**Background**

Teaching and field laboratories run DNA tests on disposable cards and want a benchtop instrument that processes one card at a time. They operate the instruments themselves and pay for repairs. We expect to sell 100 a year at a middle price. We have a general workshop, plus suppliers for sheet metal, machining, moulding, casting, printing and electronics.

**Goals**

- Flatten the card's four blisters from left to right with 20 N each, each within 15 s. One must be flat before the next is touched, and all stay flat until the run ends.
- Hold the reaction chamber at 60 to 95 °C, known to 0.5 K. Heat at 2 K/s and cool at 0.8 K/s or faster.
- Read fluorescence (470 nm in, 525 nm out) in a lit room.
- Start by 2.4 GHz radio link, with a small readout on the instrument.
- Seat and release the card with under 10 N. A reversed or inverted card must not seat.

**Constraints**

- Card: ISO/IEC 7810 ID-1 outline, 85.6 × 54 mm, 2 mm thick, under 30 g, right leading corner clipped by 8 mm. It has 1 mm notches in both long edges, 15.5 mm behind the leading edge.
- Blisters: underside domes 8 mm across and 2.5 mm high, 70 µl each, 20.5 mm behind the leading edge, 7.5 and 17.7 mm either side of centre.
- Chamber: on the centreline, 8 mm behind the leading edge, with film above and a clear underside.
- At most 190 wide, 175 deep and 145 mm high in use, and 1.5 kg. People will lift it by its casing.
- Existing 12 V, 3 A adapter with 5.5 × 2.1 mm plug.
- A whole card's leak in the seated position must stay out of the mechanism and be wiped up with dilute bleach, without tools.
- Opening the card access stops heat and motion independently of software. Hot and moving parts are reached only with a tool. IEC 61010-1 applies.
- Parts that wear or age come out with hand tools.

**Design reasoning**

**What the card dictates**

The blisters hang under the card, so I press upward and put a fixed roof over it. The chamber's film faces up and its clear side down, so heat comes from above and light from below. The chamber is only 12.5 mm behind the blister row, and that gap settles most of the layout.

Four separate actuators would be simple to program. But four geared steppers 25 mm across need 100 mm side by side, while the blister row is 43.4 mm wide. They also need four drivers, and the order of pressing would hang on software. One shaft with four cams fixes the order in metal and plastic.

Cams directly under the pads would need the full pad stroke of 4.9 mm. On a 6 mm base radius they reach 10.9 mm, which leaves 1.6 mm before the chamber's centre, where the optics holder needs 5. So the camshaft goes 41 mm ahead of the pads, and rockers carry the motion back. A rocker has 16 mm on the cam's side and 25 mm on the pad's, so 3 mm of cam lift turns it 11.3° and raises the pad 4.9 mm.

**Twenty newtons, four times**

At rest a pad lies 0.7 mm under its dome. It closes that gap, flattens 2.5 mm of dome and lifts the card through 0.3 mm of play, which leaves 1.4 mm. A spring between rocker and pad absorbs it. With 0.85 mm wire and six active coils its rate is about 5.6 N/mm; compressed 4 mm at assembly it holds 22 N. The pad's O-ring takes about 2 N, so 20 N reaches the blister before the spring gives. If nothing else flexed, the spring would end at 22 + 1.4 × 5.6 = 30 N.

I size the drive for that 30 N. A held rocker carries 30 × 24.5 from the pad and about 150 N mm from its return spring. Over a 14.4 mm lever this makes 61 N at the cam. Three holding cams rub at 9 mm radius: 3 × 61 × 9 × 0.1 = 0.16 N m. The rising cam touches at most 5.2 mm off the shaft's axis, with about 32 N there, and adds 0.17 N m, with 0.03 for its own friction. The total is about 0.36 N m, or 0.46 at a friction of 0.15. The 377:1 geared stepper is rated 0.6 N m and pulls out at 0.75.

The stainless shaft is 6 mm, in flanged bearings centred 71 mm apart. Four loads of 61 N bend it with 2.8 N m at the middle. The flatted section has 17 mm³, so the stress is 162 MPa against a yield of about 240. The aluminium rockers see about 30 MPa at the return spring's seat (30 N × 9 mm over 8.9 mm³).

A rise takes 71° and the cams are 72° apart, so no pad moves before the previous one is fully up. At 6.8° a second a rise lasts 10.4 s. All cams hold until 306°. An Oldham coupling keeps side load off the gearbox. Five magnets in its hub mark home and the four stops, so a lost step is noticed.

The cams are milled acetal on hard-anodised aluminium, greased. The frame is printed PA12, with bearing seats and rocker-pin bore reamed in one jig. A milled aluminium frame would be stiffer, but its walls, saddles and lead grooves mean many set-ups for 100 a year. I estimate that frame, shaft, pin and anvil together give 1.0 to 1.15 mm with all pads up. That comes out of the 1.4 mm and leaves only about 0.25 mm for scatter.

**Keeping a leak out of the works**

The pads run in an acetal bed, each in a reamed guide 12 mm long with a greased EPDM ring. Two troughs surround the pads, 1 mm deep behind a sill. Each holds 20.2 × 22.8 × 1 mm less corners and pads, about 0.35 ml; a whole card holds 0.28. They open toward the bay through a gap 20 mm wide and 5 mm high, for a swab.

Bare sintered nylon would soak liquid up, so the printed deck around the bed is vapour-smoothed, which closes its surface. Ahead of the bed the deck roofs the cams. Above the shaft's axis their lobes reach 9 mm and the domes pass at 12.5, so the roof is 1.5 mm thick and keeps 1 mm from both. Its side rails and middle rail carry the card level. The stop has a keyed corner, so a wrongly turned card stops short, ahead of the microswitch's trip point. Two sprung arms click into the card's notches, at an estimated 4 N in and 7 N out.

**Heat above, light below**

A Peltier element would cool faster, but needs its own heat sink above the card. A ribbed aluminium plate with an 18 W film heater and a 30 mm fan is enough: I estimate 6 J/K, 2.4 K/s up and 1 K/s down. The plate floats on two shoulder screws, and the card lifts it 0.5 mm, so two springs press its boss on the chamber with 6.5 N. A strap and silicone cushion clamp heater and thermal fuse, so both can be changed. The anvil that carries the plate is phenolic: it insulates and stays stiff beside a 95 °C plate.

Under the chamber a glass window seals the deck. The LED shines in at 45° and the sensor looks straight up, each through its filter. Subtracting an LED-off count from each reading removes steady stray light.

**The box around it**

A moulded housing would spread its tools over too few instruments. I bend the cover from 1.2 mm stainless and laser-cut the ends and base from 3 mm acrylic. A 3 mm steel base would weigh 0.44 kg, nearly a third of the allowance; acrylic weighs 66 g. Acrylic ends also let the antenna work from inside.

The seated card stands 8 mm out of the cover's front, handy for gripping. The hood is therefore a cup, held shut by a magnet. Raising it takes a second magnet off a Hall switch, which disables the stepper driver and grounds the heater's gate in hardware. Two hex screws hold the service cover in front. Backed out six turns they free it, and they stay in their posts. Behind, four small screws hold it to two printed leaves on the rear panel. With all six undone it lifts right off; on hinges, standing open, it would let a push of about 2 N at its edge lift the front feet.

The display sits on a fixed bridge behind the cover's window, so no lead runs to the cover. Only the heater's leads flex, by up to 0.8 mm. Nine plugs, no two alike, face forward on the main board.

**Assembly and repair**

The cam stack is built on its shaft, raised into the open underside of the frame, and the bearings are pressed in from outside. Rockers with their pads follow on one pin. Coupling and motor come next, then return springs, bed, deck, heater and bay liner. This drive goes onto the base, then the rear panel with its electronics, the posts, ends, display and cover. A punch hole behind the rocker pin lets it be driven out again.

**Check against the brief**

- Blister order: met. Holding them flat: to be tested, because it rests on the 0.25 mm that the frame's estimated give leaves over. If scatter uses that up, taller pads must take some of the 0.7 mm under the domes. Time: met, 10.4 s. Force: by calculation 20 N to flatten a blister and at most 28 N while it is held; the frame's give is to be tested.
- Temperature range, accuracy (estimated 0.3 K at the plate) and rates: to be tested.
- Fluorescence in a lit room, and radio link: to be tested. Readout: met.
- Card fit and keying: met. The way is 54.6 mm wide for a 54 mm card, and a wrongly turned one stops over 5 mm short. Card forces: to be tested, with the drag of the heater's boss on top of the arms' 7 N; above 10 N the arms need gentler flanks.
- Size: met. 171 mm wide over the screw heads, 142 deep with the hood shut and 174 while it swings, 130 high with it open. A cover standing open on hinges would need the rear feet 14 mm further back, which would make 188 mm.
- Mass: met by estimate, 1.2 kg. Lifting by the casing: to be tested.
- Supply: met, 26 W of 36.
- Leak from a seated card: met by volume for the blisters. Missed for the chamber, whose leak can run into the 0.2 mm joint between deck and bed. A bead of silicone closes that joint along the bed's front and rear edges, and is renewed whenever the deck comes off. It bonds poorly to acetal, and along the sides it would jam the two sprung arms; whether a leak creeps past it or into their slots has to be tested. Nor does a swab fit over the window, where the heater's boss leaves 1.5 mm. A catch in the deck, sized to the chamber's volume, and a card-shaped wipe have to be worked out. A card that already leaks while being pushed in drips onto the deck. The roof keeps that off the cams, but some can run into the 0.2 mm gaps at the deck's edges, and off its front into the hood sensor's pocket and the 0.8 mm gap behind the cover. A raised lip round the deck's floor must stop that.
- Bleach: to be tested, on the smoothed deck too. The 303 stainless pads can pit and hypochlorite attacks the acetal bed, so a water wipe should follow; if either suffers, the pads must become 316L or the bed PVDF.
- Interlock: met in the layout. That a failed Hall switch or broken lead also stops heat and motion isn't shown, and has to be worked out in the circuit. Tool-only access: met, as the way in is 5 mm high and the test finger 12 mm thick. Without the deck's roof a finger would reach the cams once the hood is up, though the interlock has stopped them by then. IEC 61010-1: to be tested.
- Hand-tool repair: met for fan, motor (once the right post is out), heater and fuse. Missed for the glued sensors and LED, and cams and rockers need the whole drive taken out. Screwed clips must replace the glue; how they fit beside the coupling, behind the cover's front and on the slanting LED has to be worked out. The thermistor can be changed with its plate.
- Price: not costed.

One more risk is tipping with the hood up. I estimate that the centre of mass lies 48 mm behind the cover's front and 58 mm up; the rear feet stand at 104. A push at the hood's top, 130 mm up, then lifts the front feet at 11.8 × 56 / 130 = 5 N, but the instrument topples only past 40°. Pushing a card in with 10 N, 37 mm up, doesn't lift them: that is 370 N mm against 660.

I still have to put the screwed clips and the deck's catch and lip into the model that follows, and they hold up its release.

design.py (build123d, millimetres) builds the pieces and their assembly, and ends with product, the parts list, where each made piece names the folder of its shop programs. Its other words: bodies: what moves as one, the first standing still; joins: how the copies of a body hold; joints: a tree, each at 0 in the pose drawn; holds_by: the pair that keeps a setting, or hand, or load; stops: copies that meet at the end of a range; followers: pushed along until they touch; springs: their two ends; cables: drawn only; order: each copy with the way it comes from, and how far; show: about six seconds of the product at work; limbs: a latch, tab or flap that bends as part of its piece; yearly: how many are made in a year; spec: the ratings, loads, sizes and flows of such a product; drives: what moves each axis; tools: tool points with their payload. Part 1 of 3:

FILE: design.py
"""Benchtop DNA processing instrument.

A lab card slides level along the bay's rails, and clicks in at its stop. One geared stepper turns four cams, one
after the other; each tips a rocker, whose spring raises a sealed pad straight through the bed and flattens a
blister against the anvil. A sprung plate in the anvil bears on the reaction chamber and heats it, and an LED and a
light sensor under the deck read it. The hood keeps the light out. The cover comes off only for service, with a hex key and a screwdriver.
"""
from math import acos, cos, degrees, radians, sin, tan

from build123d import *


# ---- Stock, holes and fits
SHEET, PANEL, BAR = 1.2, 3, 10              # steel sheet, acrylic and aluminium plate, square aluminium bar
COVER_BEND_R, BEND_R = 2, 1.2
M2, M2_5, M3 = 2, 2.5, 3
M2_CLEAR, M3_CLEAR = 2.4, 3.4
M2_SINK_D = 4.7                             # for ISO 10642 M2 heads
CLINCH_HOLE, CLINCH_H = 4.2, 1.5            # M3 clinch nuts and standoffs
INSERT_LENGTH = {M2: 3, M3: 4}              # heat-set inserts
WASHER_D, WASHER_T = 7, 0.5                 # black nylon, under every screw head on acrylic
TAP_DEPTH = 8                               # M3 in the bars
LEAD_IN = 0.3                               # chamfer on bores and shaft ends
PRINT_PLAY, RUN_PLAY = 0.2, 0.05            # at printed faces, in reamed bores
PRESS = 0.05                                # interference of press fits in nylon

# ---- Case: x from the middle, y from the cover's front, z from the top of the base plate
WIDTH, DEPTH, FRONT_H, SLOPE_RUN = 160, 98, 82, 30
HEIGHT = FRONT_H + SLOPE_RUN
SLOPE_ANGLE = 45
CORNER_R = 3
BAY_X, BAY_W, BAY_SILL, BAY_H = -32, 66, 14, 42
WINDOW_X, WINDOW_UP, WINDOW_W, WINDOW_H = 20.5, 19.5, 32, 18     # UP is measured along the slope
INNER_X = WIDTH / 2 + 0.5                   # inner faces of the end panels
INSET = 1.5                                 # edges of the end panels below the cover's face
BACK_Y = DEPTH - 1
BASE_LIP = 2.5
BASE_BACK = 111                             # keeps the depth under 175 while the hood swings
FOOT_D, FOOT_H, FOOT_X, FOOT_YS = 12, 5, 66, (16, 104)
TAB_YS, TAB_L = (28, 70), 15                # end panels' tabs in the base plate
BRIDGE_TAB_UP, BRIDGE_TAB_W = 25, 10
BRIDGE_EDGES = (1, 39)                      # along the slope
POST_Y, POST_SCREW_Z = 7.5, 49.5
POST_W = 8                                  # square bar, clear of the pivot blocks' nuts
RAIL_Y, RAIL_Z = 67, 105.5
FLANGE, FLANGE_HOLE = 14, 8.5               # rear panel: flanges, and their nuts from its back
FLANGE_RELIEF = 3.6
FLANGE_SCREW_ZS, FOOT_SCREW_XS = (16, 86), (-52, 0, 52)
LUG_H, LUG_GAP, LUG_HOLE = 12, 0.5, 4       # the two front side screws run on through the posts into lugs in the cover
LOCK_SCREW_L = 14                           # backed out six turns, they free the cover's front
SIDE_SCREWS = [(RAIL_Y, RAIL_Z), *[(BACK_Y - FLANGE_HOLE, z) for z in FLANGE_SCREW_ZS]]

# ---- Cover leaves: y from the rear panel's back, z from the cover's underside
LEAF_X, LEAF_W, LEAF_T, LEAF_REACH, LEAF_DROP = 42, 25, 4.8, 8, 20.8
LEAF_SCREW_PITCH, LEAF_SCREW_Z, COVER_SCREW_Y = 14.5, -15.8, -4
LEAF_Z = HEIGHT - SHEET

# ---- Hood, drawn shut: y and z from its pivot
PIVOT_Z, BLOCK_R = 63.5, 3
HOOD_SWING = 169
BARREL_W, BARREL_R = 67.5, 2.8
RIM_W, RIM_L, RIM_R, RIM_NECK, RIM_SHOULDER, RIM_BEVEL = 76, 57.5, 7, 17, 21.5, 1.8
CUP_W, CUP_DEPTH, CUP_TOP, CUP_BOTTOM, CUP_RAKE, CUP_WALL, CUP_R = 69, 31, 18.5, 54.2, 23.5, 2.5, 3
HOOD_MAGNET, MAGNET_X, MAGNET_DROP = (20, 3, 1), 21.5, 53.3      # in slots inside the rim
FRAME_MAGNET, MAGNET_PROUD = (20, 5, 4), 0.5                     # pulls with 3.3 N through the cover, across 2.3 mm
BLOCK_W, BLOCK_H, BLOCK_CORNER_R, BLOCK_SCREW_Z = 9, 12.5, 2, 6.5
PEG_D, PEG_Z = 2.4, 10.3                    # clocks each block in the cover
PIVOT_D, PIVOT_ENTRY, PIVOT_GRIP = 2.5, 5, 7                     # pin, its length in the hood and its knurled length
PIVOT_HEAD_D, PIVOT_HEAD_H = 3.5, 1
FRICTION_CORD, FRICTION_GAP = 1.5, 1.2      # greased O-ring between block and hood, squeezed a fifth: 0.02 N m the pair
BLOCK_X = BARREL_W / 2 + FRICTION_GAP + BLOCK_W / 2

# ---- Lab card: a consumable of ISO/IEC 7810 ID-1 outline, 85.6 x 54, which is not drawn
CARD_W, CARD_T, CARD_PLAY = 54, 2, 0.3
CARD_KEY = 8                                # its right leading corner is clipped by this much
BLISTER_D, BLISTER_H = 8, 2.5               # four domes of 70 microlitres on its underside, one over each pad
BLISTER_PLAY, LANE_PLAY = 0.5, 1            # under and beside them

# ---- Camshaft and motor: x from the middle of the card's way, y and z from the camshaft's axis
DRIVE_X, CAM_Y, CAM_Z = -29.5, 16, 13
SHAFT_D, SHAFT_FLAT, SHAFT_ENDS = 6, 2.2, (-42, 43.5)            # the flat lies 2.2 from the axis
SHAFT_NOSE = 1                              # lead-in for the cam stack
DIMPLE_D, CONE_POINT = 2.2, 1.1             # the left collar's cone-point screw, and its seat in the flat
CAM_BASE_R, CAM_LIFT, CAM_NOSE_R, CAM_T = 6, 3, 3, 2.5
CAM_HUB_D, CAM_HUB_L = 9, 2
CAM_FIRST, CAM_STEP, CAM_HOLD_TO = 76, 72, 306                   # shaft angles of full lift; a rise takes 71, so it ends before the next begins
CAM_FULL_AT = [CAM_FIRST + n * CAM_STEP for n in range(4)]
CAM_HUB_SIDES = (-1, 1, -1, 1)
CAM_DOT_D, CAM_DOT_R, CAM_DOT_STEP = 1.2, 6.6, 14                # one to four dots on the hub's side tell a cam's station
SPACER_L = 14
RING_CORD, RING_GAP = 2.5, 2.2              # O-ring between the cams of a pair
SLEEVE_D, SLEEVE_L, SLEEVE_RIM_D, SLEEVE_RIM_T, SLEEVE_CHAMFER = 11, 7.5, 14, 2.5, 1
COLLAR_D, COLLAR_L = 11, 5.5
INNER_CAM_X = SPACER_L / 2 + CAM_HUB_L + CAM_T / 2
OUTER_CAM_X = INNER_CAM_X + CAM_T + RING_GAP
CAM_XS = (-OUTER_CAM_X, -INNER_CAM_X, INNER_CAM_X, OUTER_CAM_X)
PAIR_X = (INNER_CAM_X + OUTER_CAM_X) / 2
SLEEVE_X = OUTER_CAM_X + CAM_T / 2 + CAM_HUB_L
COLLAR_X = SLEEVE_X + SLEEVE_L + COLLAR_L / 2
BEARING_D, BEARING_W, BEARING_RING_D, BEARING_FLANGE_D, BEARING_FLANGE_T = 13, 5, 8.2, 15, 1.1   # F686ZZ
SHAFT_CLIP, PAD_CLIP, CLIP_PLAY = (4, 9, 0.7), (2.3, 6, 0.6), 0.2                # DIN 6799: groove, outside, thickness
COUPLING_D, COUPLING_L = 15, 5              # the camshaft's hub of an Oldham coupling, which carries the index marks
OLDHAM_D, OLDHAM_DISC_L, OLDHAM_HOLE, OLDHAM_HUB_L = 12, 6.2, 5.2, 3.9           # its bought disc and motor hub: 1 N m, 0.5 of offset
TONGUE_W, TONGUE_H, OLDHAM_FLOAT = 3, 2, 0.1
HOME_MAGNET, INDEX_MAGNET = (3, 2), (2, 1)  # a wide mark for home and a narrow one for each cam's stop
MARK_LAG = 18                               # from the sensor to the middle of the home mark, whose edge trips it
MOTOR_X, MOTOR_D, GEARBOX_L, MOTOR_L = 58.5, 25, 27, 43          # face and sizes of the GM25-25BY geared stepper
MOTOR_PILOT, MOTOR_HOLES, MOTOR_THREAD = (7, 2.5), 17, 4
MOTOR_SHAFT_D, MOTOR_SHAFT_L, MOTOR_FLAT, MOTOR_FLAT_L = 4, 12, 1.5, 8
BRACKET_WALL, BRACKET_CHEEK, BRACKET_FLANGE_T, BRACKET_BACK = 3, (8.5, 14), 4.5, 22
BRACKET_SCREWS, DOWELS, DOWEL = [(18.5, -0.5), (18.5, 9)], [(-11, -9), (11, -9)], (3, 10)   # y and z in the frame's right wall

# ---- Rockers and pads. A spring is wire, outside diameter, active coils and free length.
ROCKER_Y, ROCKER_Z, ROCKER_W = 16, -6.5, 10                      # the pivot, level with follower and arm, so that neither scrubs
ROCKER_PIN_D, ROCKER_PIN_L, ROCKER_PLAY = 5, 65, 0.08            # the play leaves room for the hard anodising
PUNCH_D = 3                                 # hole behind the pin, through which it is driven out
ROCKER_SWING = 11.3                         # the cam's lift turns it so far
TOE, TOE_T, HEEL, INSTEP = -22, 2, (0, -5.5), -6                 # the follower, from the pivot
CROWN, CROWN_H, ROCKER_FILLET = (-3, 3), 4.3, 3
PAD_REACH, ARM_TOP, ARM_T, ARM_END = 25, -1, 3, 28.8             # the pad's place, and the seat of its spring, from the pivot
ARM_ROOT, ARM_NECK, ARM_RELIEF = (7, 1.2), 20.7, 14              # the underside rises by 14 degrees, so that the pad's clip rocks on it
STEM_HOLE = 4.2                             # the stem never touches the arm
PAD_D, PAD_PLAY, PAD_H = 8, 0.08, 9.3       # its guide, its play in it, and its height above the spring
PAD_BORE, PAD_GAP = 6.3, 2.8                # its skirt round the spring; the gap under it leaves 2 of overtravel
PAD_STEM_D, PAD_TAIL, SPIGOT_D, SPIGOT_L, SPIGOT_PRESS = 3, 2, 2.5, 4, 0.02
PAD_RING, PAD_GLAND, PAD_GLAND_DROP = (6, 1), (6.3, 1.4), 6      # greased O-ring, squeezed 15 %: 2 N of drag; root, width and depth below the face of its groove
PAD_SPRING, PAD_SPRING_L = (0.85, 6, 6, 14), 10                  # 22 N as fitted, of which 20 reach the blister, so that the frame's give takes no force from it
RETURN_SPRING, RETURN_SEAT, RETURN_SPRING_L = (0.6, 6, 10, 26), (16, -1.5), 16   # pulls the pad down with 4.6 to 6 N; its seat from the pivot

# ---- Frame, bed, deck and liner
FRAME_FRONT, FRAME_TOP, WALL_TOP, KERB_TOP, KERB_T = -14, 6.5, 14, -5, 2
WALL_X, WALL_T, FRONT_WALL_T, WALL_REBATE = BAY_W / 2, 5, 5.3, 1
BOSS_X, BOSS_D, BOSS_YS = 38.5, 9, (27, 58)                      # for the anvil's screws above and the base's below
SADDLE_YS = (7.5, 21)                       # carry the rockers' pin and the deck
KERB_Y, SHELF_T = 46.5, 7                   # the cross kerb, and the shelves that carry the bed
HALL_WAY_X, HALL_WAY_Y, HALL_WAY = 28, 37, 2                     # groove of the hood sensor's lead
OPTICS_WAY_Y, OPTICS_WAY, RIBBON = 51, (5, 1.5), 0.8             # notch for the optics' six-core ribbon, and its cores
DECK_T, DECK_NOSE = 2.5, 2
DECK_TOP, DECK_X = FRAME_TOP + DECK_T, BOSS_X + BOSS_D / 2
CAM_ROOMS = [((6.5, 17), (-8.7, 8.7), 10), ((17, 23), (-5.5, 5.5), 7.8), ((23, 31.5), (-8.7, 6.2), 7.8)]   # in the deck's underside: spans in x and y, and top
CAM_ROOF_T = 1.5                            # over the cams, 1 above their lobes and 1 below the blisters
DECK_SCREW = (28, 9.5)
BED_TOP, DECK_BACK, DECK_UNDER = 15, 63, 10.5                    # the card's underside lies at one height from the bay's mouth to its stop
RAMP_Y, RAMP_RISE, RAIL_NOSE = 12, 4, 2.5   # lead-ins of the deck's side rails and middle rail
GATE_X, GATE_L, GATE_T, BROW_H = 25, 3, 2, 5.5                   # the liner's two ledges at the mouth, and its flare over the slot
BED_X, BED_BACK, BED_UNDER, BED_DROP = 25.2, 47, -1, 0.2         # the bed's lands lie 0.2 under the rails
BED_EAR_T, BED_SCREW, GUIDE_MOUTH = 4, (28.8, 34), 0.5
TROUGH_FLOOR, TROUGH_WALL, TROUGH_R = 11, 1.5, 3
FUNNEL_Y, FUNNEL_ANGLE, CARD_STOP_Y = 7.5, 20, 61.5
DETENT_ROOT, DETENT_Y, DETENT_T, DETENT_ROOM = 24, 46, 2, 1.5    # two arms click into notches in the card's edges
DETENT_BITE, DETENT_IN, DETENT_OUT = 1, 30, 45                   # depth and flanks of their noses: 4 N in, 7 N out
LINER_T, LINER_BACK, LINER_EAR_T = 2, 17, 2.5
HALL_XS, HALL_T, HALL_ZS = (22, 30.5), 4, (-6.5, -1.5)
CARD_SENSOR_X, CARD_SENSOR_SIZE, CARD_SENSOR_WALL = -22, (5.3, 7.5, 13.3), 1.5   # sealed microswitch behind the stop
PLUNGER_D, PLUNGER_L, PLUNGER_DROP, PLUNGER_TRAVEL = 1.8, 3, 3.3, 2.5            # it trips after 1, with the card 0.5 from its stop

# ---- Heater and optics: from the card's reaction chamber
CHAMBER_Y = 53.5
ANVIL_T, ANVIL_PEG_D, ANVIL_PEG_Y = 6, 3, 42
HEATER_L, HEATER_W, HEATER_T, HEATER_BOSS, HEATER_BOSS_R = 50, 14, 1.2, 10, 2.5
HEATER_LIFT, HEATER_NOSE, HEATER_NOSE_ANGLE = 0.5, 1, 30         # the card lifts the plate off the anvil by its bevelled boss
RIB_FIRST, RIB_PITCH, RIB_COUNT, RIB_T, RIB_H = 6.4, 2.8, 5, 0.8, 6.4
HEATER_SCREW_X, SHOULDER_D, SHOULDER_L, SHOULDER_HEAD, SHOULDER_THREAD = 21, 4, 10, (7, 1.8), 4.5   # DIN 923 M3
HEATER_SPRING = (0.5, 5.5, 5, 12)           # the two press the boss on the chamber with 6.5 N
ELEMENT_SIZE, ELEMENT_Y = (10, 7, 1), -2.5  # on heat paste; at full power it runs 15 K over the plate
ELEMENT_SEAT, ELEMENT_SEAT_R = (11.6, 7.2, 0.3), 1.2             # its recess
FUSE_SIZE = (5.8, 5.8, 2.3)                 # lies on the element itself
CUSHION_SIZE, CUSHION_SQUEEZE, CUSHION_GRIP = (11, 3, 4), 0.4, 0.4
STRAP_L, STRAP_W, CUSHION_TAB = 21, 6, 2    # the cushion's tab stands in a window of the strap
PROBE_D, PROBE_Y, PROBE_DEPTH = 2, 2.8, 6
GLASS_D, GLASS_T, GLASS_LEDGE = 10, 1, 1    # window that seals the deck under the chamber
OPTICS_XS, OPTICS_W, OPTICS_BOTTOM, OPTICS_SCREW_XS = (-18, 20.5), 10, -11.5, (-10.5, 17)
FILTER_D, FILTER_DROP, FILTER_T, SENSOR_ROOM = 5, 7.5, 1, (8, 1.5)
LED_D, LED_SEAT, LED_FILTER_AT, LED_TILT = 3, 13, 7.5, 45
OPTICS_BOARD_XS, OPTICS_BOARD_W, OPTICS_BOARD_HOLES, OPTICS_PADS_X = (-22, 5.5), 11, (-15, -6), -19.5

# ---- Electrics
DISPLAY_BOARD, DISPLAY_GLASS, DISPLAY_HOLES = (35.5, 33.5, 1.2), (34.5, 23, 1.5), (30.5, 28.5)   # 1.3 inch OLED module
DISPLAY_PITCH, DISPLAY_JOINT, DISPLAY_TAIL = 2.54, (1.8, 1.5), (13, 3.5, 0.8)    # its four solder joints and flex tail
DISPLAY_RELIEF = 1                          # the bridge stands so far clear of both
FAN_Z, FAN_SIZE, FAN_T, FAN_HOLES = 42, 30, 10, 24               # 30 mm fan, in line with the heater's ribs
GRILLE_PITCH, GRILLE_LENGTHS, VENT_W = 4.8, (13, 24, 27, 24, 13), 3
VENT_AT, VENT_L, VENT_PITCH, VENT_COUNT = (-45, 75), 24, 6, 8
JACK_AT, JACK_HOLE = (58, 15), 8.2          # 5.5 x 2.1 barrel socket
SWITCH_AT, SWITCH_HOLE = (28, 15), (19.2, 12.9)
BOARD_AT, BOARD_SIZE, BOARD_T, BOARD_HOLES, BOARD_HOLE_D, STANDOFF_L = (31, 62), (86, 70), 1.6, (78, 62), 3.2, 8
RADIO_AT = (29, 12)                         # the controller on the main board
ANTENNA_AT, ANTENNA_SIZE = (47, 60), (35, 9, 0.2)                # y and z on the right acrylic panel, 18 or more from any metal
SERIES = {"XH": (2.5, 2.45, (-3.4, 2.35), 7, 9.8),               # JST headers: pitch, overhang, span across, height, height mated
          "PH": (2, 1.95, (-2.8, 1.7), 6, 8)}
SOCKET_WALL, SOCKET_FLOOR = 0.8, 2
CONNECTORS = {                              # series, ways, x, y and turn on the main board; no two are alike
    "supply": ("XH", 2, 26, -30, 0), "fan": ("XH", 3, -38, 17, 90), "motor": ("XH", 4, 14.5, -30, 0), "heater": ("XH", 5, -38, 2, 90),
    "card": ("PH", 2, -27, 30, 0), "hood": ("PH", 3, -12.5, -30, 0), "home": ("PH", 4, -26, -12, 90),
    "display": ("PH", 5, -12, 30, 0), "optics": ("PH", 6, 0, -30, 0)}

# ---- Sizes that follow
SIDES = (-1, 1)
BEARING_X = WALL_X + WALL_T                 # the flanges lie flush in the walls' outer faces
CLIP_X = BEARING_X + CLIP_PLAY
STACK_END = COLLAR_X + COLLAR_L / 2         # the stack is built up against a clip here
GROOVE_W = SHAFT_CLIP[2] + RUN_PLAY
GROOVE_XS = (-CLIP_X - GROOVE_W, STACK_END, CLIP_X)
SHAFT_FLAT_SPANS = [(SHAFT_ENDS[0], STACK_END + GROOVE_W / 2), (CLIP_X + GROOVE_W / 2, SHAFT_ENDS[1])]
COUPLING_X = CLIP_X + SHAFT_CLIP[2]         # the hub stops on the clip
HOME_X = COUPLING_X + COUPLING_L / 2
DISC_X = COUPLING_X + COUPLING_L + OLDHAM_FLOAT
MOTOR_HUB_X = DISC_X + OLDHAM_DISC_L + OLDHAM_FLOAT + OLDHAM_HUB_L
MARKS = [(-MARK_LAG - n * CAM_STEP, INDEX_MAGNET if n else HOME_MAGNET) for n in range(len(CAM_XS) + 1)]
HALL_SIZE = (HALL_XS[1] - HALL_XS[0], HALL_T, HALL_ZS[1] - HALL_ZS[0])
ROCKER_XS = [s * PAIR_X + t * (ROCKER_W + PRINT_PLAY) / 2 for s in SIDES for t in SIDES]
ROCKER_ROOM = (ROCKER_XS[2] - ROCKER_W / 2 - PRINT_PLAY, ROCKER_XS[3] + ROCKER_W / 2 + PRINT_PLAY)
PAD_Y, PAD_LIFT = ROCKER_Y + PAD_REACH, round(PAD_REACH * sin(radians(ROCKER_SWING)), 1)
BED_FRONT = SADDLE_YS[1] + PRINT_PLAY
LANE_XS = (ROCKER_XS[2] - BLISTER_D / 2 - LANE_PLAY, ROCKER_XS[3] + BLISTER_D / 2 + LANE_PLAY)
SLOT_X, SLOT_TOP = CARD_W / 2 + CARD_PLAY, BED_TOP + CARD_T + CARD_PLAY
LANE_FLOOR = BED_TOP - BLISTER_H - BLISTER_PLAY
RETURN_TOP = ROCKER_Z + RETURN_SEAT[1] + RETURN_SPRING_L
ANVIL_TOP = SLOT_TOP + ANVIL_T
BOSS_H = ANVIL_T + CARD_PLAY + HEATER_LIFT
RIB_XS = [RIB_FIRST + n * RIB_PITCH for n in range(RIB_COUNT)]
STRAP_SEAT = ELEMENT_SIZE[2] - ELEMENT_SEAT[2] + CUSHION_SIZE[2] - CUSHION_SQUEEZE   # above the plate, between its two inner ribs
HEATER_SPRING_L = SHOULDER_L - HEATER_T
HEATER_TRAVEL = round(HEATER_SPRING_L - RIB_H, 1)                # until the outer ribs meet the screws' heads
POST_UP = POST_Y / cos(radians(SLOPE_ANGLE)) - (INSET + PANEL) * tan(radians(SLOPE_ANGLE))   # along the slope, where the bridge lies on the posts
POST_H = FRONT_H + POST_UP * sin(radians(SLOPE_ANGLE)) - (INSET + PANEL) * cos(radians(SLOPE_ANGLE))
LUG_X = INNER_X - POST_W - LUG_GAP - SHEET / 2
MAGNET_Z = PIVOT_Z - MAGNET_DROP - CAM_Z
FRAME_MAGNET_X = BAY_X - MAGNET_X - DRIVE_X

# ---- Places. A piece turned by one of these has its +z pointing that way.
UP, DOWN = Location(), Rot(180, 0, 0)
FRONT, REAR = Location(Plane.XZ), Location(Plane((0, 0, 0), (-1, 0, 0), (0, 1, 0)))
RIGHT, LEFT = Location(Plane.YZ), Location(Plane((0, 0, 0), (0, -1, 0), (-1, 0, 0)))
OUT = {-1: LEFT, 1: RIGHT}
CASE = Pos(0, 0, FOOT_H + PANEL)
SLOPE = CASE * Pos(0, 0, FRONT_H) * Rot(SLOPE_ANGLE, 0, 0)
BACK = CASE * Pos(0, BACK_Y, 0)
LOCKS = [CASE * Pos(s * (INNER_X + PANEL), POST_Y, POST_SCREW_Z) * OUT[s] for s in SIDES]
LEAVES = [BACK * Pos(s * LEAF_X, 0, LEAF_Z) for s in SIDES]
PIVOT = CASE * Pos(BAY_X, -BLOCK_R, PIVOT_Z)
HOOD = PIVOT * Rot(-HOOD_SWING, 0, 0)
DRIVE = CASE * Pos(DRIVE_X, CAM_Y, CAM_Z)
ROCKERS = [DRIVE * Pos(x, ROCKER_Y, ROCKER_Z) for x in ROCKER_XS]
PADS = [rocker * Pos(0, PAD_REACH, ARM_TOP) for rocker in ROCKERS]
RETURNS = [rocker * Pos(0, *RETURN_SEAT) for rocker in ROCKERS]
CHAMBER = DRIVE * Pos(0, CHAMBER_Y, BED_TOP)
HEATER = DRIVE * Pos(0, CHAMBER_Y, ANVIL_TOP)
HEATER_SPRINGS = [HEATER * Pos(s * HEATER_SCREW_X, 0, HEATER_T) for s in SIDES]
ELEMENT = HEATER * Pos(0, ELEMENT_Y, HEATER_T - ELEMENT_SEAT[2])
FUSE = ELEMENT * Pos(0, 0, ELEMENT_SIZE[2])
STRAP = HEATER * Pos(0, ELEMENT_Y, HEATER_T + STRAP_SEAT)
CARD_SENSOR = DRIVE * Pos(CARD_SENSOR_X, DECK_BACK, BED_TOP + CARD_T / 2)
LED_AXIS = Rot(0, -LED_TILT, 0)
OPTICS_BOARD = CHAMBER * Pos(0, 0, OPTICS_BOTTOM - BOARD_T)
MOTOR = DRIVE * Pos(MOTOR_X, 0, 0) * LEFT
HOME = DRIVE * Pos(HOME_X, BRACKET_CHEEK[0] + HALL_T / 2, 0)
BRIDGE = SLOPE * Pos(0, 0, -INSET - PANEL)
DISPLAY = BRIDGE * Pos(WINDOW_X, WINDOW_UP)
FAN = BACK * Pos(DRIVE_X, -SHEET, FAN_Z) * FRONT
BOARD = BACK * Pos(BOARD_AT[0], -STANDOFF_L, BOARD_AT[1]) * FRONT
ANTENNA = CASE * Pos(INNER_X, *ANTENNA_AT) * LEFT
SOCKETS = {name: BOARD * Pos(x, y, BOARD_T) * Rot(0, 0, turn) for name, (series, ways, x, y, turn) in CONNECTORS.items()}
ON_FLOOR, HANGING = (Align.CENTER, Align.CENTER, Align.MIN), (Align.CENTER, Align.CENTER, Align.MAX)


def corners(size, centre=(0, 0)):
    """The four corners of a hole pattern."""
    return [(centre[0] + sx * size[0] / 2, centre[1] + sy * size[1] / 2) for sy in SIDES for sx in SIDES]


def polar(radius, angle):
    return Vector(radius * cos(radians(angle)), radius * sin(radians(angle)))


LEAF_SCREW_XS = [s * LEAF_SCREW_PITCH / 2 for s in SIDES]
FRAME_SCREWS = [(s * BOSS_X, y) for y in BOSS_YS for s in SIDES]
DECK_SCREWS = [(s * DECK_SCREW[0], DECK_SCREW[1]) for s in SIDES]
BED_SCREWS = [(s * BED_SCREW[0], BED_SCREW[1]) for s in SIDES]
STRAP_SCREW_XS = [s * (RIB_FIRST + RIB_PITCH / 2) for s in SIDES]
MOTOR_SCREWS = [(0, s * MOTOR_HOLES / 2) for s in SIDES]
DISPLAY_PADS = [(DISPLAY_PITCH * (n - 1.5), DISPLAY_HOLES[1] / 2) for n in range(4)]
POSTS = [(s * (INNER_X - POST_W / 2), POST_Y) for s in SIDES]
BRIDGE_SCREWS = [(x, POST_UP) for x, _ in POSTS]
BASE_SCREWS = [(DRIVE_X + x, CAM_Y + y) for x, y in FRAME_SCREWS] + POSTS + [(x, BACK_Y - FLANGE_HOLE) for x in FOOT_SCREW_XS]
REAR_NUTS = [(s * LEAF_X + x, LEAF_Z + LEAF_SCREW_Z) for s in SIDES for x in LEAF_SCREW_XS]
FAN_SCREWS = corners((FAN_HOLES, FAN_HOLES))


# ======== Features that several pieces share
def block(xs, ys, zs, mode=Mode.ADD):
    """A block between limits in x, y and z."""
    with Locations((sum(xs) / 2, sum(ys) / 2, sum(zs) / 2)):
        Box(abs(xs[1] - xs[0]), abs(ys[1] - ys[0]), abs(zs[1] - zs[0]), mode=mode)


def both(half):
    return -half, half


def bore(diameter, depth, lead_in=LEAD_IN):
    """A flat-ended hole with a lead-in, down from each current location."""
    Cylinder(diameter / 2, depth, align=HANGING, mode=Mode.SUBTRACT)
    if lead_in:
        Cone(diameter / 2, diameter / 2 + lead_in, lead_in, align=HANGING, mode=Mode.SUBTRACT)


def insert_hole(thread):
    bore(thread + 1, INSERT_LENGTH[thread] + 2, lead_in=0)


def bent_section(points, thickness, radius):
    """The section of a bent sheet, from the corners of its middle line."""
    points = [Vector(p) for p in points]
    runs = [(b - a).normalized() for a, b in zip(points, points[1:])]
    lefts = [Vector(-run.Y, run.X) for run in runs]
    mitres = [(a + b) * (thickness / 2 / (1 + a.dot(b))) for a, b in zip(lefts[:1] + lefts, lefts + lefts[-1:])]
    with BuildSketch() as section:
        Polygon(*[p - m for p, m in zip(points, mitres)], *[p + m for p, m in zip(points, mitres)][::-1], align=None)
        for corner, mitre, before, after in zip(points[1:], mitres[1:], runs, runs[1:]):
            inward = mitre if before.cross(after).Z > 0 else -mitre
            fillet(section.vertices().sort_by_distance(corner + inward)[0], radius)
            fillet(section.vertices().sort_by_distance(corner - inward)[0], radius + thickness)
    return section.sketch


def keyed_bore(play):
    """The hole that fits the camshaft, with its flat toward +y."""
    with BuildSketch() as hole:
        Circle((SHAFT_D + play) / 2)
        split(bisect_by=Plane.XZ.offset(-SHAFT_FLAT - play / 2))
        fillet([v for v in hole.vertices() if v.Y > 0], 1.1)
    return hole.sketch


def card_way():
    """The card's room in plan: from the bay's walls through the funnel to the stop, whose right corner is the key."""
    neck = FUNNEL_Y + (WALL_X - SLOT_X) / tan(radians(FUNNEL_ANGLE))
    with BuildSketch() as plan:
        Polygon((0, FRAME_FRONT), (WALL_X, FRAME_FRONT), (WALL_X, FUNNEL_Y), (SLOT_X, neck), (SLOT_X, CARD_STOP_Y), (0, CARD_STOP_Y), align=None)
        mirror(about=Plane.YZ)
        chamfer(plan.vertices().group_by(Axis.Y)[-1].sort_by(Axis.X)[-1], CARD_KEY)
    return plan.sketch


def make_coil(spring, length):
    """A compression spring at its fitted length, drawn as a plain tube."""
    wire, outside = spring[:2]
    return make_ring(outside, outside - 2 * wire, length)


# ======== Case
def make_cover():
    mitre = SHEET / 2 * tan(radians(SLOPE_ANGLE / 2))
    middle = [(SHEET / 2, 0), (SHEET / 2, FRONT_H - mitre), (SLOPE_RUN + mitre, HEIGHT - SHEET / 2), (DEPTH, HEIGHT - SHEET / 2)]
    with BuildPart() as cover:
        extrude(Plane.YZ * bent_section(middle, SHEET, COVER_BEND_R), amount=WIDTH / 2, both=True)
        fillet(cover.edges().filter_by(Axis.Y).group_by(Axis.Z)[0] + cover.edges().filter_by(Axis.Z).group_by(Axis.Y)[-1], CORNER_R)
        with BuildSketch(Plane.XZ):
            with Locations((BAY_X, BAY_SILL + BAY_H / 2)):
                Rectangle(BAY_W, BAY_H)
            with Locations(*[(BAY_X + s * BLOCK_X, PIVOT_Z + BLOCK_SCREW_Z) for s in SIDES]):
                Circle(M2_CLEAR / 2)
            with Locations(*[(BAY_X + s * BLOCK_X, PIVOT_Z + PEG_Z) for s in SIDES]):
                Circle((PEG_D + PRINT_PLAY) / 2)
        extrude(amount=-SHEET, mode=Mode.SUBTRACT)
        with BuildSketch(Plane(CASE.inverse() * SLOPE)):
            with Locations((WINDOW_X, WINDOW_UP)):
                Rectangle(WINDOW_W, WINDOW_H)
        extrude(amount=2 * SHEET, both=True, mode=Mode.SUBTRACT)
        with Locations(*[(s * LEAF_X + x, BACK_Y + COVER_SCREW_Y, HEIGHT) for s in SIDES for x in LEAF_SCREW_XS]):
            Hole(M2_CLEAR / 2, 2 * SHEET)
    return cover.part


def make_cover_lug():
    """Its foot is welded inside the cover, in front of the post; its leg lies beside the post and takes the lock screw."""
    middle = [(WIDTH / 2 - LUG_GAP - LUG_X, SHEET / 2), (0, SHEET / 2), (0, POST_Y + POST_W / 2 - SHEET)]
    with BuildPart() as lug:
        extrude(bent_section(middle, SHEET, BEND_R), amount=LUG_H / 2, both=True)
        fillet(lug.edges().filter_by(Axis.X).group_by(Axis.Y)[-1], CORNER_R)
        with Locations(Pos(0, POST_Y - SHEET, 0) * RIGHT):
            Hole(LUG_HOLE / 2, SHEET)
    return lug.part


def make_end_panel():
    """Lies flat: x is the case's depth, y its height."""
    mitre = INSET * tan(radians(SLOPE_ANGLE / 2))
    with BuildPart() as panel:
        with BuildSketch():
            Polygon((INSET, 0), (BACK_Y, 0), (BACK_Y, HEIGHT - INSET), (SLOPE_RUN + mitre, HEIGHT - INSET), (INSET, FRONT_H - mitre), align=None)
            with Locations(*[(y, -PANEL / 2) for y in TAB_YS]):
                Rectangle(TAB_L, PANEL)
            with Locations(Pos(0, FRONT_H) * Rot(0, 0, SLOPE_ANGLE) * Pos(BRIDGE_TAB_UP, -INSET)):
                Rectangle(BRIDGE_TAB_W + PRINT_PLAY, 2 * PANEL, mode=Mode.SUBTRACT)
            with Locations((POST_Y, POST_SCREW_Z), *SIDE_SCREWS):
                Circle(M3_CLEAR / 2, mode=Mode.SUBTRACT)
        extrude(amount=PANEL)
    return panel.part


def make_base_plate():
    with BuildPart() as base:
        with BuildSketch() as plan:
            with Locations((0, -BASE_LIP)):
                Rectangle(2 * (INNER_X + PANEL), BASE_BACK + BASE_LIP, align=(Align.CENTER, Align.MIN))
            fillet(plan.vertices(), CORNER_R)
            with Locations(*[(s * (INNER_X + PANEL), y) for s in SIDES for y in TAB_YS]):
                Rectangle(2 * PANEL, TAB_L + PRINT_PLAY, mode=Mode.SUBTRACT)
            with Locations(*BASE_SCREWS):
                Circle(M3_CLEAR / 2, mode=Mode.SUBTRACT)
        extrude(amount=PANEL)
    return base.part


def make_rear_panel():
    side, top = INNER_X - SHEET / 2, HEIGHT - INSET
    with BuildPart() as panel:
        channel = bent_section([(-side, -FLANGE), (-side, -SHEET / 2), (side, -SHEET / 2), (side, -FLANGE)], SHEET, BEND_R)
        extrude(Plane.XY.offset(FLANGE_RELIEF) * channel, amount=top - FLANGE_RELIEF, dir=(0, 0, 1))
        foot = bent_section([(-FLANGE, SHEET / 2), (-SHEET / 2, SHEET / 2), (-SHEET / 2, FLANGE_RELIEF)], SHEET, BEND_R)
        extrude(Plane.YZ * foot, amount=INNER_X - FLANGE_RELIEF, both=True)
        with BuildSketch(Plane.XZ):
            with Locations(*[(s * LEAF_X, top) for s in SIDES]):
                Rectangle(LEAF_W + 1, 2 * LEAF_T + PRINT_PLAY)
            with Locations(*REAR_NUTS, *corners(BOARD_HOLES, BOARD_AT)):
                Circle(CLINCH_HOLE / 2)
            with Locations((DRIVE_X, FAN_Z)), Locations(*FAN_SCREWS):
                Circle(M3_CLEAR / 2)
            for row, length in enumerate(GRILLE_LENGTHS, -(len(GRILLE_LENGTHS) // 2)):
                with Locations((DRIVE_X, FAN_Z + row * GRILLE_PITCH)):
                    SlotOverall(length, VENT_W)
            with Locations(VENT_AT), GridLocations(VENT_PITCH, 0, VENT_COUNT, 1):
                SlotOverall(VENT_L, VENT_W, rotation=90)
            with Locations(JACK_AT):
                Circle(JACK_HOLE / 2)
            with Locations(SWITCH_AT):
                Rectangle(*SWITCH_HOLE)
        extrude(amount=SHEET, mode=Mode.SUBTRACT)
        with Locations(*[Pos(s * INNER_X, -FLANGE_HOLE, z) * OUT[s] for s in SIDES for z in FLANGE_SCREW_ZS],
                       *[Pos(x, -FLANGE_HOLE, 0) * DOWN for x in FOOT_SCREW_XS]):
            Hole(CLINCH_HOLE / 2, 2 * SHEET)
    return panel.part


def make_post():
    """Its mitred top carries the display bridge."""
    top = Pos(0, 0, POST_H) * Rot(SLOPE_ANGLE, 0, 0)
    with BuildPart() as post:
        Box(POST_W, POST_W, POST_H + POST_W, align=ON_FLOOR)
        split(bisect_by=Plane(top), keep=Keep.BOTTOM)
        with Locations(top):
            bore(M2, POST_W, lead_in=0)
        with Locations(DOWN):
            bore(M3, TAP_DEPTH)
        with Locations(*[Pos(s * POST_W / 2, 0, POST_SCREW_Z) * OUT[s] for s in SIDES]):
            bore(M3, POST_W / 2)
    return post.part


def make_top_rail():
    with BuildPart() as rail:
        Box(2 * INNER_X, BAR, BAR)
        with Locations(*[Pos(s * INNER_X, 0, 0) * OUT[s] for s in SIDES]):
            bore(M3, TAP_DEPTH)
    return rail.part


def make_display_bridge():
    """Lies flat: y runs up the slope."""
    low, high = BRIDGE_EDGES
    with BuildPart() as bridge:
        with BuildSketch():
            with Locations((0, (low + high) / 2)):
                Rectangle(2 * INNER_X, high - low)
            with Locations((0, BRIDGE_TAB_UP)):
                Rectangle(2 * (INNER_X + PANEL), BRIDGE_TAB_W)
            with Locations((WINDOW_X, WINDOW_UP)):
                Rectangle(DISPLAY_GLASS[0] + 2 * PRINT_PLAY, DISPLAY_GLASS[1] + 2 * PRINT_PLAY, mode=Mode.SUBTRACT)
                # Reliefs for the display's solder joints above the glass and its flex tail below
                Rectangle(2 * (DISPLAY_PADS[-1][0] + DISPLAY_RELIEF) + DISPLAY_JOINT[0], DISPLAY_PADS[-1][1] + DISPLAY_JOINT[0] / 2 + DISPLAY_RELIEF,
                          align=(Align.CENTER, Align.MIN), mode=Mode.SUBTRACT)
                Rectangle(DISPLAY_TAIL[0] + 2 * DISPLAY_RELIEF, (DISPLAY_GLASS[1] + DISPLAY_RELIEF) / 2 + DISPLAY_TAIL[1],
                          align=(Align.CENTER, Align.MAX), mode=Mode.SUBTRACT)
            with Locations(*corners(DISPLAY_HOLES, (WINDOW_X, WINDOW_UP))):
                Circle(M2 / 2, mode=Mode.SUBTRACT)
        extrude(amount=PANEL)
        with Locations(*[(x, y, PANEL) for x, y in BRIDGE_SCREWS]):
            bore(M2_CLEAR, PANEL, lead_in=(M2_SINK_D - M2_CLEAR) / 2)
    return bridge.part


# ======== Cover leaf and hood
def make_cover_leaf():
    """Lies on the rear panel's back, and reaches through a notch in it under the cover."""
    with BuildPart() as leaf:
        block(both(LEAF_W / 2), (0, LEAF_T), (-LEAF_DROP, 0))
        fillet(leaf.edges().filter_by(Axis.Y).group_by(Axis.Z)[0], BLOCK_CORNER_R)
        block(both(LEAF_W / 2), (-LEAF_REACH, LEAF_T), (-LEAF_T, 0))
        with Locations(*[(x, COVER_SCREW_Y, 0) for x in LEAF_SCREW_XS]):
            insert_hole(M2)
        with Locations(*[Pos(x, LEAF_T, LEAF_SCREW_Z) * REAR for x in LEAF_SCREW_XS]):
            bore(M3_CLEAR, LEAF_T, lead_in=0)
    return leaf.part


def cup_section(wall):
    """The hood's wedge from the side, inside a wall of this thickness."""
    top, depth = -CUP_TOP - wall / cos(radians(CUP_RAKE)), CUP_DEPTH - wall
    with BuildSketch(Plane.YZ) as section:
        with Locations((BARREL_R, 0)):
            Polygon((0, top), (-depth, top - depth * tan(radians(CUP_RAKE))), (-depth, wall - CUP_BOTTOM), (0, wall - CUP_BOTTOM), align=None)
    return section.sketch


def make_hood():
    with BuildPart() as hood:
        with BuildSketch(Plane.XZ) as rim:
            Polygon((0, 0), (0, -RIM_L), (RIM_W / 2, -RIM_L), (RIM_W / 2, -RIM_SHOULDER), (BARREL_W / 2, -RIM_NECK), (BARREL_W / 2, 0), align=None)
            mirror(about=Plane.YZ)
            fillet(rim.vertices().group_by(Axis.Y)[0], RIM_R)
        extrude(amount=BARREL_R, dir=(0, 1, 0))
        chamfer([e for e in hood.faces().sort_by(Axis.Y)[0].edges() if e.center().Z < -RIM_SHOULDER], RIM_BEVEL)
        with BuildPart() as cup:
            extrude(cup_section(0), amount=CUP_W / 2, both=True)
            fillet(cup.edges() - cup.faces().sort_by(Axis.Y)[-1].edges(), CUP_R)
        with Locations(RIGHT):
            Cylinder(BARREL_R, BARREL_W)
        extrude(cup_section(CUP_WALL), amount=CUP_W / 2 - CUP_WALL, both=True, mode=Mode.SUBTRACT)
        with Locations(*[Pos(s * BARREL_W / 2, 0, 0) * OUT[s] for s in SIDES]):
            bore(PIVOT_D, PIVOT_ENTRY + 1.5, lead_in=PRINT_PLAY)
        with BuildSketch(Plane.XZ.offset(-BARREL_R / 2)):
            with Locations(*[(s * MAGNET_X, HOOD_MAGNET[1] / 2 - MAGNET_DROP) for s in SIDES]):
                Rectangle(HOOD_MAGNET[0] + 2 * PRINT_PLAY, 2 * HOOD_MAGNET[1] + PRINT_PLAY)
        extrude(amount=(HOOD_MAGNET[2] + PRINT_PLAY) / 2, both=True, mode=Mode.SUBTRACT)
    return hood.part


def make_pivot_block():
    with BuildPart() as part:
        block(both(BLOCK_W / 2), (0, BLOCK_R), (0, BLOCK_H))
        fillet(part.edges().filter_by(Axis.Y).group_by(Axis.Z)[-1], BLOCK_CORNER_R)
        with Locations(RIGHT):
            Cylinder(BLOCK_R, BLOCK_W)
        with Locations(Pos(0, BLOCK_R, PEG_Z) * REAR):
            Cylinder(PEG_D / 2, SHEET, align=ON_FLOOR)
        chamfer(part.edges().sort_by(Axis.Y)[-1], LEAD_IN)
        with Locations(Pos(0, 0, BLOCK_SCREW_Z) * FRONT):
            bore(M2_CLEAR, BLOCK_R, lead_in=0)
        with Locations(*[Pos(s * BLOCK_W / 2, 0, 0) * OUT[s] for s in SIDES]):
            bore(PIVOT_D, BLOCK_W / 2, lead_in=PRINT_PLAY)
    return part.part


def pivot_pin_outline():
    """Radius and height, from the tip to the head's top: a running end, then a knurled length that is pressed into the block."""
    tip, run, press, head = -BLOCK_W - FRICTION_GAP - PIVOT_ENTRY, (PIVOT_D - RUN_PLAY) / 2, (PIVOT_D + PRESS) / 2, PIVOT_HEAD_D / 2
    return [(run - LEAD_IN, tip), (run, tip + LEAD_IN), (run, -PIVOT_GRIP - LEAD_IN), (press, -PIVOT_GRIP), (press, 0), (head, 0), (head, PIVOT_HEAD_H)]


def make_pivot_pin():
    outline = pivot_pin_outline()
    with BuildPart() as pin:
        with BuildSketch(Plane.XZ):
            Polygon((0, outline[0][1]), *outline, (0, PIVOT_HEAD_H), align=None)
        revolve(axis=Axis.Z)
    return pin.part

# ======== Frame, bed, deck and liner
def make_drive_frame():
    """Open below, from where the cam stack and the rockers go in; the base plate closes it."""
    floor, back = -CAM_Z, DECK_BACK - PRINT_PLAY
    low, high = (floor, KERB_TOP), (floor, FRAME_TOP)
    with BuildPart() as frame:
        block((0, WALL_X), (FRAME_FRONT, FRAME_FRONT + FRONT_WALL_T), high)
        chamfer(frame.edges().filter_by(Axis.X).group_by(Axis.Z)[-1].sort_by(Axis.Y)[0], DECK_NOSE)
        block((INNER_CAM_X - CAM_T, OUTER_CAM_X + CAM_T), both(CAM_BASE_R + CAM_LIFT + 0.5), high, Mode.SUBTRACT)
        block((WALL_X, BEARING_X), (FRAME_FRONT, back), (floor, WALL_TOP))
        block((WALL_X, WALL_X + WALL_REBATE), (FUNNEL_Y - PRINT_PLAY, back), (FRAME_TOP, WALL_TOP), Mode.SUBTRACT)
        block((0, BEARING_X), (back - KERB_T, back), (floor, BED_TOP - DECK_T - PRINT_PLAY))
        with Locations(*[(BOSS_X, y, floor) for y in BOSS_YS]):
            Cylinder(BOSS_D / 2 - PRINT_PLAY, WALL_TOP - floor, align=ON_FLOOR)
        # Saddles of the rockers' pin, and the kerbs that tie them and keep the leads from the rockers
        block((0, ROCKER_ROOM[0]), (ROCKER_Y - ROCKER_PIN_D, SADDLE_YS[1]), high)
        block((ROCKER_ROOM[1], WALL_X), SADDLE_YS, high)
        with Locations((*DECK_SCREW, floor)):
            Cylinder(M2 + 1, FRAME_TOP - floor, align=ON_FLOOR)
        for xs in ((0, ROCKER_ROOM[0]), (ROCKER_ROOM[1], ROCKER_ROOM[1] + KERB_T)):
            block(xs, (ROCKER_Y, KERB_Y), low)
        block((0, WALL_X), (KERB_Y, KERB_Y + KERB_T), low)
        block((ROCKER_ROOM[1], WALL_X), (SADDLE_YS[1], KERB_Y), (BED_UNDER - SHELF_T, BED_UNDER))
        # The bearing's seat, and the slot with its funnel through which the shaft is raised into it
        with BuildSketch(Plane.YZ):
            with Locations((0, floor)):
                SlotCenterToCenter(2 * CAM_Z, SHAFT_D + 2 * PRINT_PLAY, rotation=90)
                Trapezoid(SHAFT_D + 2 * PRINT_PLAY + 2, 1, 45, align=(Align.CENTER, Align.MIN))
        extrude(amount=BEARING_X, mode=Mode.SUBTRACT)
        with Locations(Pos(BEARING_X, 0, 0) * RIGHT):
            bore(BEARING_FLANGE_D + 2 * PRINT_PLAY, BEARING_FLANGE_T, lead_in=0)
        with Locations(Pos(BEARING_X - BEARING_FLANGE_T, 0, 0) * RIGHT):
            bore(BEARING_D - PRESS, WALL_T - BEARING_FLANGE_T)
        mirror(about=Plane.YZ)
        with Locations(Pos(-BEARING_X, ROCKER_Y, ROCKER_Z) * LEFT):
            bore(ROCKER_PIN_D - PRESS, ROCKER_PIN_L)
            bore(PUNCH_D, 2 * BEARING_X, lead_in=0)
        with Locations(*[Pos(BEARING_X, y, z) * RIGHT for y, z in DOWELS]):
            bore(DOWEL[0] - PRESS, DOWEL[1] / 2)
        with Locations(*[(x, y, WALL_TOP) for x, y in FRAME_SCREWS], *[Pos(x, y, floor) * DOWN for x, y in FRAME_SCREWS],
                       *[Pos(BEARING_X, y, z) * RIGHT for y, z in BRACKET_SCREWS], *[(x, y, BED_UNDER) for x, y in BED_SCREWS]):
            insert_hole(M3)
        with Locations(*[(x, y, FRAME_TOP) for x, y in DECK_SCREWS]):
            insert_hole(M2)
        with Locations(Pos(FRAME_MAGNET_X, FRAME_FRONT - MAGNET_PROUD, MAGNET_Z) * FRONT):
            Box(FRAME_MAGNET[0] + 2 * PRINT_PLAY, FRAME_MAGNET[1] + 2 * PRINT_PLAY, FRAME_MAGNET[2], align=HANGING, mode=Mode.SUBTRACT)
        # Pocket of the hood's Hall switch, and the way of its lead along the floor and out through the right wall
        block((HALL_XS[0] - PRINT_PLAY, WALL_X), (FRAME_FRONT, FRAME_FRONT + HALL_T), (HALL_ZS[0], FRAME_TOP), Mode.SUBTRACT)
        with Locations((HALL_WAY_X, 0, 0)):
            block(both(HALL_WAY / 2), (FRAME_FRONT, 0), (floor, HALL_ZS[0]), Mode.SUBTRACT)
            block(both(HALL_WAY / 2), (0, HALL_WAY_Y), (floor, floor + HALL_WAY), Mode.SUBTRACT)
        for y, (width, height) in ((HALL_WAY_Y, (HALL_WAY, HALL_WAY)), (OPTICS_WAY_Y, OPTICS_WAY)):
            block((WALL_X, BEARING_X), (y - width / 2, y + width / 2), (floor, floor + height), Mode.SUBTRACT)
    return frame.part


def trough(front):
    """One of the bed's two troughs in plan, from this line to the wall behind its pads."""
    with BuildSketch() as plan:
        with Locations((LANE_XS[0], front)):
            RectangleRounded(LANE_XS[1] - LANE_XS[0], BED_BACK - TROUGH_WALL - front, TROUGH_R, align=Align.MIN)
    return plan.sketch


def make_bed():
    """One piece of acetal guides the four pads and catches what a blister may leak. Its troughs open straight toward the bay, for a swab."""
    top, ys = BED_TOP - BED_DROP, (BED_FRONT, BED_BACK)
    with BuildPart() as bed:
        block((0, BED_X), ys, (BED_UNDER, top))
        block((0, WALL_X - PRINT_PLAY), ys, (BED_UNDER, BED_UNDER + BED_EAR_T))
        extrude(Pos(0, 0, LANE_FLOOR) * trough(BED_FRONT - TROUGH_R), amount=BED_TOP, mode=Mode.SUBTRACT)
        extrude(Pos(0, 0, TROUGH_FLOOR) * trough(BED_FRONT + TROUGH_WALL), amount=BED_TOP, mode=Mode.SUBTRACT)
        with Locations(*[Pos(x, PAD_Y, BED_UNDER) * DOWN for x in ROCKER_XS[2:]]):
            bore(PAD_D, TROUGH_FLOOR - BED_UNDER, GUIDE_MOUTH)
        with Locations(*[Pos(x, ROCKER_Y + RETURN_SEAT[0], BED_UNDER) * DOWN for x in ROCKER_XS[2:]]):
            bore(RETURN_SPRING[1] + 0.5, RETURN_TOP - BED_UNDER)
        with Locations((*BED_SCREW, BED_UNDER + BED_EAR_T)):
            bore(M3_CLEAR, BED_EAR_T, lead_in=0)
        mirror(about=Plane.YZ)
    return bed.part


def make_deck():
    nose_x, side_x, nose_y = WALL_X - PRINT_PLAY, WALL_X + WALL_REBATE - PRINT_PLAY, FRAME_FRONT + DECK_NOSE
    window_ys, rib_back = (SADDLE_YS[1], BED_BACK + PRINT_PLAY), CHAMBER_Y - OPTICS_W / 2 - PRINT_PLAY
    plate, through = (FRAME_TOP, DECK_TOP), (FRAME_TOP, SLOT_TOP)
    with BuildPart() as deck:
        block((0, nose_x), (nose_y, FUNNEL_Y), plate)
        chamfer(deck.edges().filter_by(Axis.X).group_by(Axis.Z)[-1].sort_by(Axis.Y)[0], DECK_NOSE - 0.5)
        # Body under the rails, beside the bed and under the chamber, and the flange that lies on the frame's walls
        for back, under in ((SADDLE_YS[1], FRAME_TOP), (rib_back, DECK_UNDER), (DECK_BACK, BED_TOP - DECK_T)):
            block((0, side_x), (FUNNEL_Y, back), (under, WALL_TOP))
        block((0, DECK_X), (LINER_BACK + PRINT_PLAY, DECK_BACK), (WALL_TOP, SLOT_TOP))
        block((0, SLOT_X), (RAMP_Y, DECK_BACK), (WALL_TOP, BED_TOP))
        with Locations((BOSS_X, ANVIL_PEG_Y, SLOT_TOP)):
            Cylinder((ANVIL_PEG_D - PRINT_PLAY) / 2, ANVIL_T - 1, align=ON_FLOOR)
        chamfer(deck.edges().sort_by(Axis.Z)[-1], LEAD_IN)
        # The blisters' lane, and the window that the bed fills, with a lead-in for the card behind it
        block(LANE_XS, (RAMP_Y, window_ys[0]), (LANE_FLOOR, SLOT_TOP), Mode.SUBTRACT)
        block((0, BED_X + LEAD_IN), window_ys, through, Mode.SUBTRACT)
        with BuildSketch(Plane.YZ):
            with Locations((window_ys[1], BED_TOP)):
                Polygon((0, -2 * BED_DROP), (2 * BED_DROP, 0), (0, 0), align=None)
        extrude(amount=SLOT_X, mode=Mode.SUBTRACT)
        mirror(about=Plane.YZ)
        # The card's way, over the floor of the bay and onto the side rails
        with BuildPart(mode=Mode.SUBTRACT):
            with BuildSketch(Plane.YZ):
                Polygon((nose_y, DECK_TOP), (RAMP_Y, DECK_TOP), (RAMP_Y, BED_TOP - RAMP_RISE), (RAMP_Y + RAMP_RISE, BED_TOP), (DECK_BACK, BED_TOP),
                        (DECK_BACK, SLOT_TOP), (nose_y, SLOT_TOP), align=None)
            extrude(amount=WALL_X, both=True)
            extrude(card_way(), amount=SLOT_TOP, mode=Mode.INTERSECT)
        with BuildSketch(Plane.YZ):
            Polygon((nose_y, FRAME_TOP), (window_ys[0], FRAME_TOP), (window_ys[0], BED_TOP), (nose_y + RAIL_NOSE, BED_TOP), (nose_y, BED_TOP - RAIL_NOSE), align=None)
        extrude(amount=LANE_XS[0], both=True)
        # Rooms for the cams and the sleeves' rims, roofed against fingers and drips
        (_, cams_x), (cams_y, _), cams_top = CAM_ROOMS[0]
        block(both(cams_x + CAM_ROOF_T), (cams_y - CAM_ROOF_T, RAMP_Y + 1), (FRAME_TOP, cams_top + CAM_ROOF_T))
        for s in SIDES:
            for xs, ys, top in CAM_ROOMS:
                block((s * xs[0], s * xs[1]), ys, (FRAME_TOP, top), Mode.SUBTRACT)
        # The two detent arms, cut free of the rails
        nose = CARD_PLAY + DETENT_BITE
        nose_front, tip = DETENT_Y - nose / tan(radians(DETENT_IN)), DETENT_Y + nose / tan(radians(DETENT_OUT))
        for s in SIDES:
            block((s * (SLOT_X - nose - 0.5), s * (SLOT_X + DETENT_T + DETENT_ROOM)), (DETENT_ROOT, tip + DETENT_ROOM), through, Mode.SUBTRACT)
            arm = [(0, DETENT_ROOT), (DETENT_T, DETENT_ROOT), (DETENT_T, tip), (0, tip), (-nose, DETENT_Y), (0, nose_front)]
            with BuildSketch(Plane.XY.offset(DECK_UNDER)):
                Polygon(*[(s * (SLOT_X + x), y) for x, y in arm][::s], align=None)
            extrude(amount=BED_TOP + CARD_T - DECK_UNDER)
        # Socket of the card sensor behind the stop, and the seat of the window
        width, depth, height = CARD_SENSOR_SIZE
        sole = BED_TOP + CARD_T / 2 + PLUNGER_DROP - height
        with Locations((CARD_SENSOR_X, DECK_BACK, 0)):
            block(both(width / 2 + CARD_SENSOR_WALL), (0, depth + CARD_SENSOR_WALL), (sole - CARD_SENSOR_WALL, SLOT_TOP))
            block(both((width + PRINT_PLAY) / 2), (0, depth + PRINT_PLAY), (sole, SLOT_TOP), Mode.SUBTRACT)
            block(both(PLUNGER_D / 2 + LEAD_IN), (-PLUNGER_L - LEAD_IN, 0), (BED_TOP - LEAD_IN, SLOT_TOP), Mode.SUBTRACT)
        with Locations((0, CHAMBER_Y, BED_TOP)):
            bore(GLASS_D + PRINT_PLAY, GLASS_T, lead_in=0)
            bore(GLASS_D - 2 * GLASS_LEDGE, DECK_T, lead_in=0)
        with Locations(*[(x, y, SLOT_TOP) for x, y in FRAME_SCREWS]):
            bore(M3_CLEAR, SLOT_TOP - WALL_TOP, lead_in=0)
        with Locations(*[(x, y, DECK_TOP) for x, y in DECK_SCREWS]):
            Cylinder(M2_SINK_D / 2, DECK_T, align=ON_FLOOR, mode=Mode.SUBTRACT)
        with Locations(*[(x, y, DECK_TOP) for x, y in DECK_SCREWS], *[(x, CHAMBER_Y, BED_TOP) for x in OPTICS_SCREW_XS]):
            bore(M2_CLEAR, DECK_T, lead_in=(M2_SINK_D - M2_CLEAR) / 2)
    return deck.part


def make_bay_liner():
    roof, outer_x, inner_back = BAY_SILL + BAY_H - CAM_Z, WALL_X + LINER_T, LINER_BACK - LINER_T
    ears, ear_end = (ANVIL_TOP, ANVIL_TOP + LINER_EAR_T), BOSS_YS[0] + BOSS_D / 2
    with BuildPart() as liner:
        block(both(outer_x), (FRAME_FRONT, LINER_BACK), (WALL_TOP, roof + LINER_T))
        fillet(liner.edges().filter_by(Axis.Y).group_by(Axis.Z)[-1], LINER_T)
        # A ledge that laps over the anvil, with two ears under the anvil's front screws
        block(both(DECK_X), (inner_back - LINER_T, ear_end), ears)
        block(both(WALL_X), (LINER_BACK + LINER_T, ear_end), ears, Mode.SUBTRACT)
        with Locations(*[(x, y, ears[1]) for x, y in FRAME_SCREWS[:2]]):
            bore(M3_CLEAR, LINER_EAR_T, lead_in=0)
        # The bay, whose side walls funnel the card into its flared slot
        with BuildPart(mode=Mode.SUBTRACT):
            with BuildSketch(Plane.YZ):
                Polygon((FRAME_FRONT, WALL_TOP), (LINER_BACK, WALL_TOP), (LINER_BACK, SLOT_TOP), (FUNNEL_Y, SLOT_TOP + BROW_H),
                        (inner_back, SLOT_TOP + 2 * BROW_H), (inner_back, roof), (FRAME_FRONT, roof), align=None)
            extrude(amount=WALL_X, both=True)
            extrude(card_way(), amount=roof, mode=Mode.INTERSECT)
        # At the mouth, two ledges level the card and two cheeks centre it
        for s in SIDES:
            with BuildSketch(Plane.YZ.offset(s * GATE_X)):
                with Locations((FRAME_FRONT, BED_TOP)):
                    Polygon((0, -GATE_T), (GATE_L, -GATE_T), (GATE_L, 0), (GATE_T / 2, 0), (0, -GATE_T / 2), align=None)
            extrude(amount=s * (WALL_X - PRINT_PLAY - GATE_X))
            cheek = [(SLOT_X + GATE_T, 0), (WALL_X, 0), (WALL_X, GATE_L), (SLOT_X, GATE_L), (SLOT_X, GATE_T)]
            with BuildSketch(Plane.XY.offset(WALL_TOP)):
                Polygon(*[(s * x, FRAME_FRONT + y) for x, y in cheek][::s], align=None)
            extrude(amount=SLOT_TOP - WALL_TOP)
    return liner.part


# ======== Camshaft
def make_camshaft():
    """Along z, with its flats toward +y. The right bearing's seat is left round."""
    left, right = SHAFT_ENDS
    with BuildPart() as shaft:
        with Locations((0, 0, left)):
            Cylinder(SHAFT_D / 2, right - left, align=ON_FLOOR)
        chamfer(shaft.edges().sort_by(Axis.Z)[0], SHAFT_NOSE)
        chamfer(shaft.edges().sort_by(Axis.Z)[-1], LEAD_IN)
        with BuildSketch(*[Plane.XY.offset(x) for x in GROOVE_XS]):
            Circle(SHAFT_D)
            Circle(SHAFT_CLIP[0] / 2, mode=Mode.SUBTRACT)
        extrude(amount=GROOVE_W, mode=Mode.SUBTRACT)
        for span in SHAFT_FLAT_SPANS:
            block(both(SHAFT_D), (SHAFT_FLAT, SHAFT_D), span, Mode.SUBTRACT)
        with Locations(Pos(0, SHAFT_FLAT, -COLLAR_X) * REAR):
            Cone(0, DIMPLE_D / 2, DIMPLE_D / 2, align=HANGING, mode=Mode.SUBTRACT)
    return shaft.part
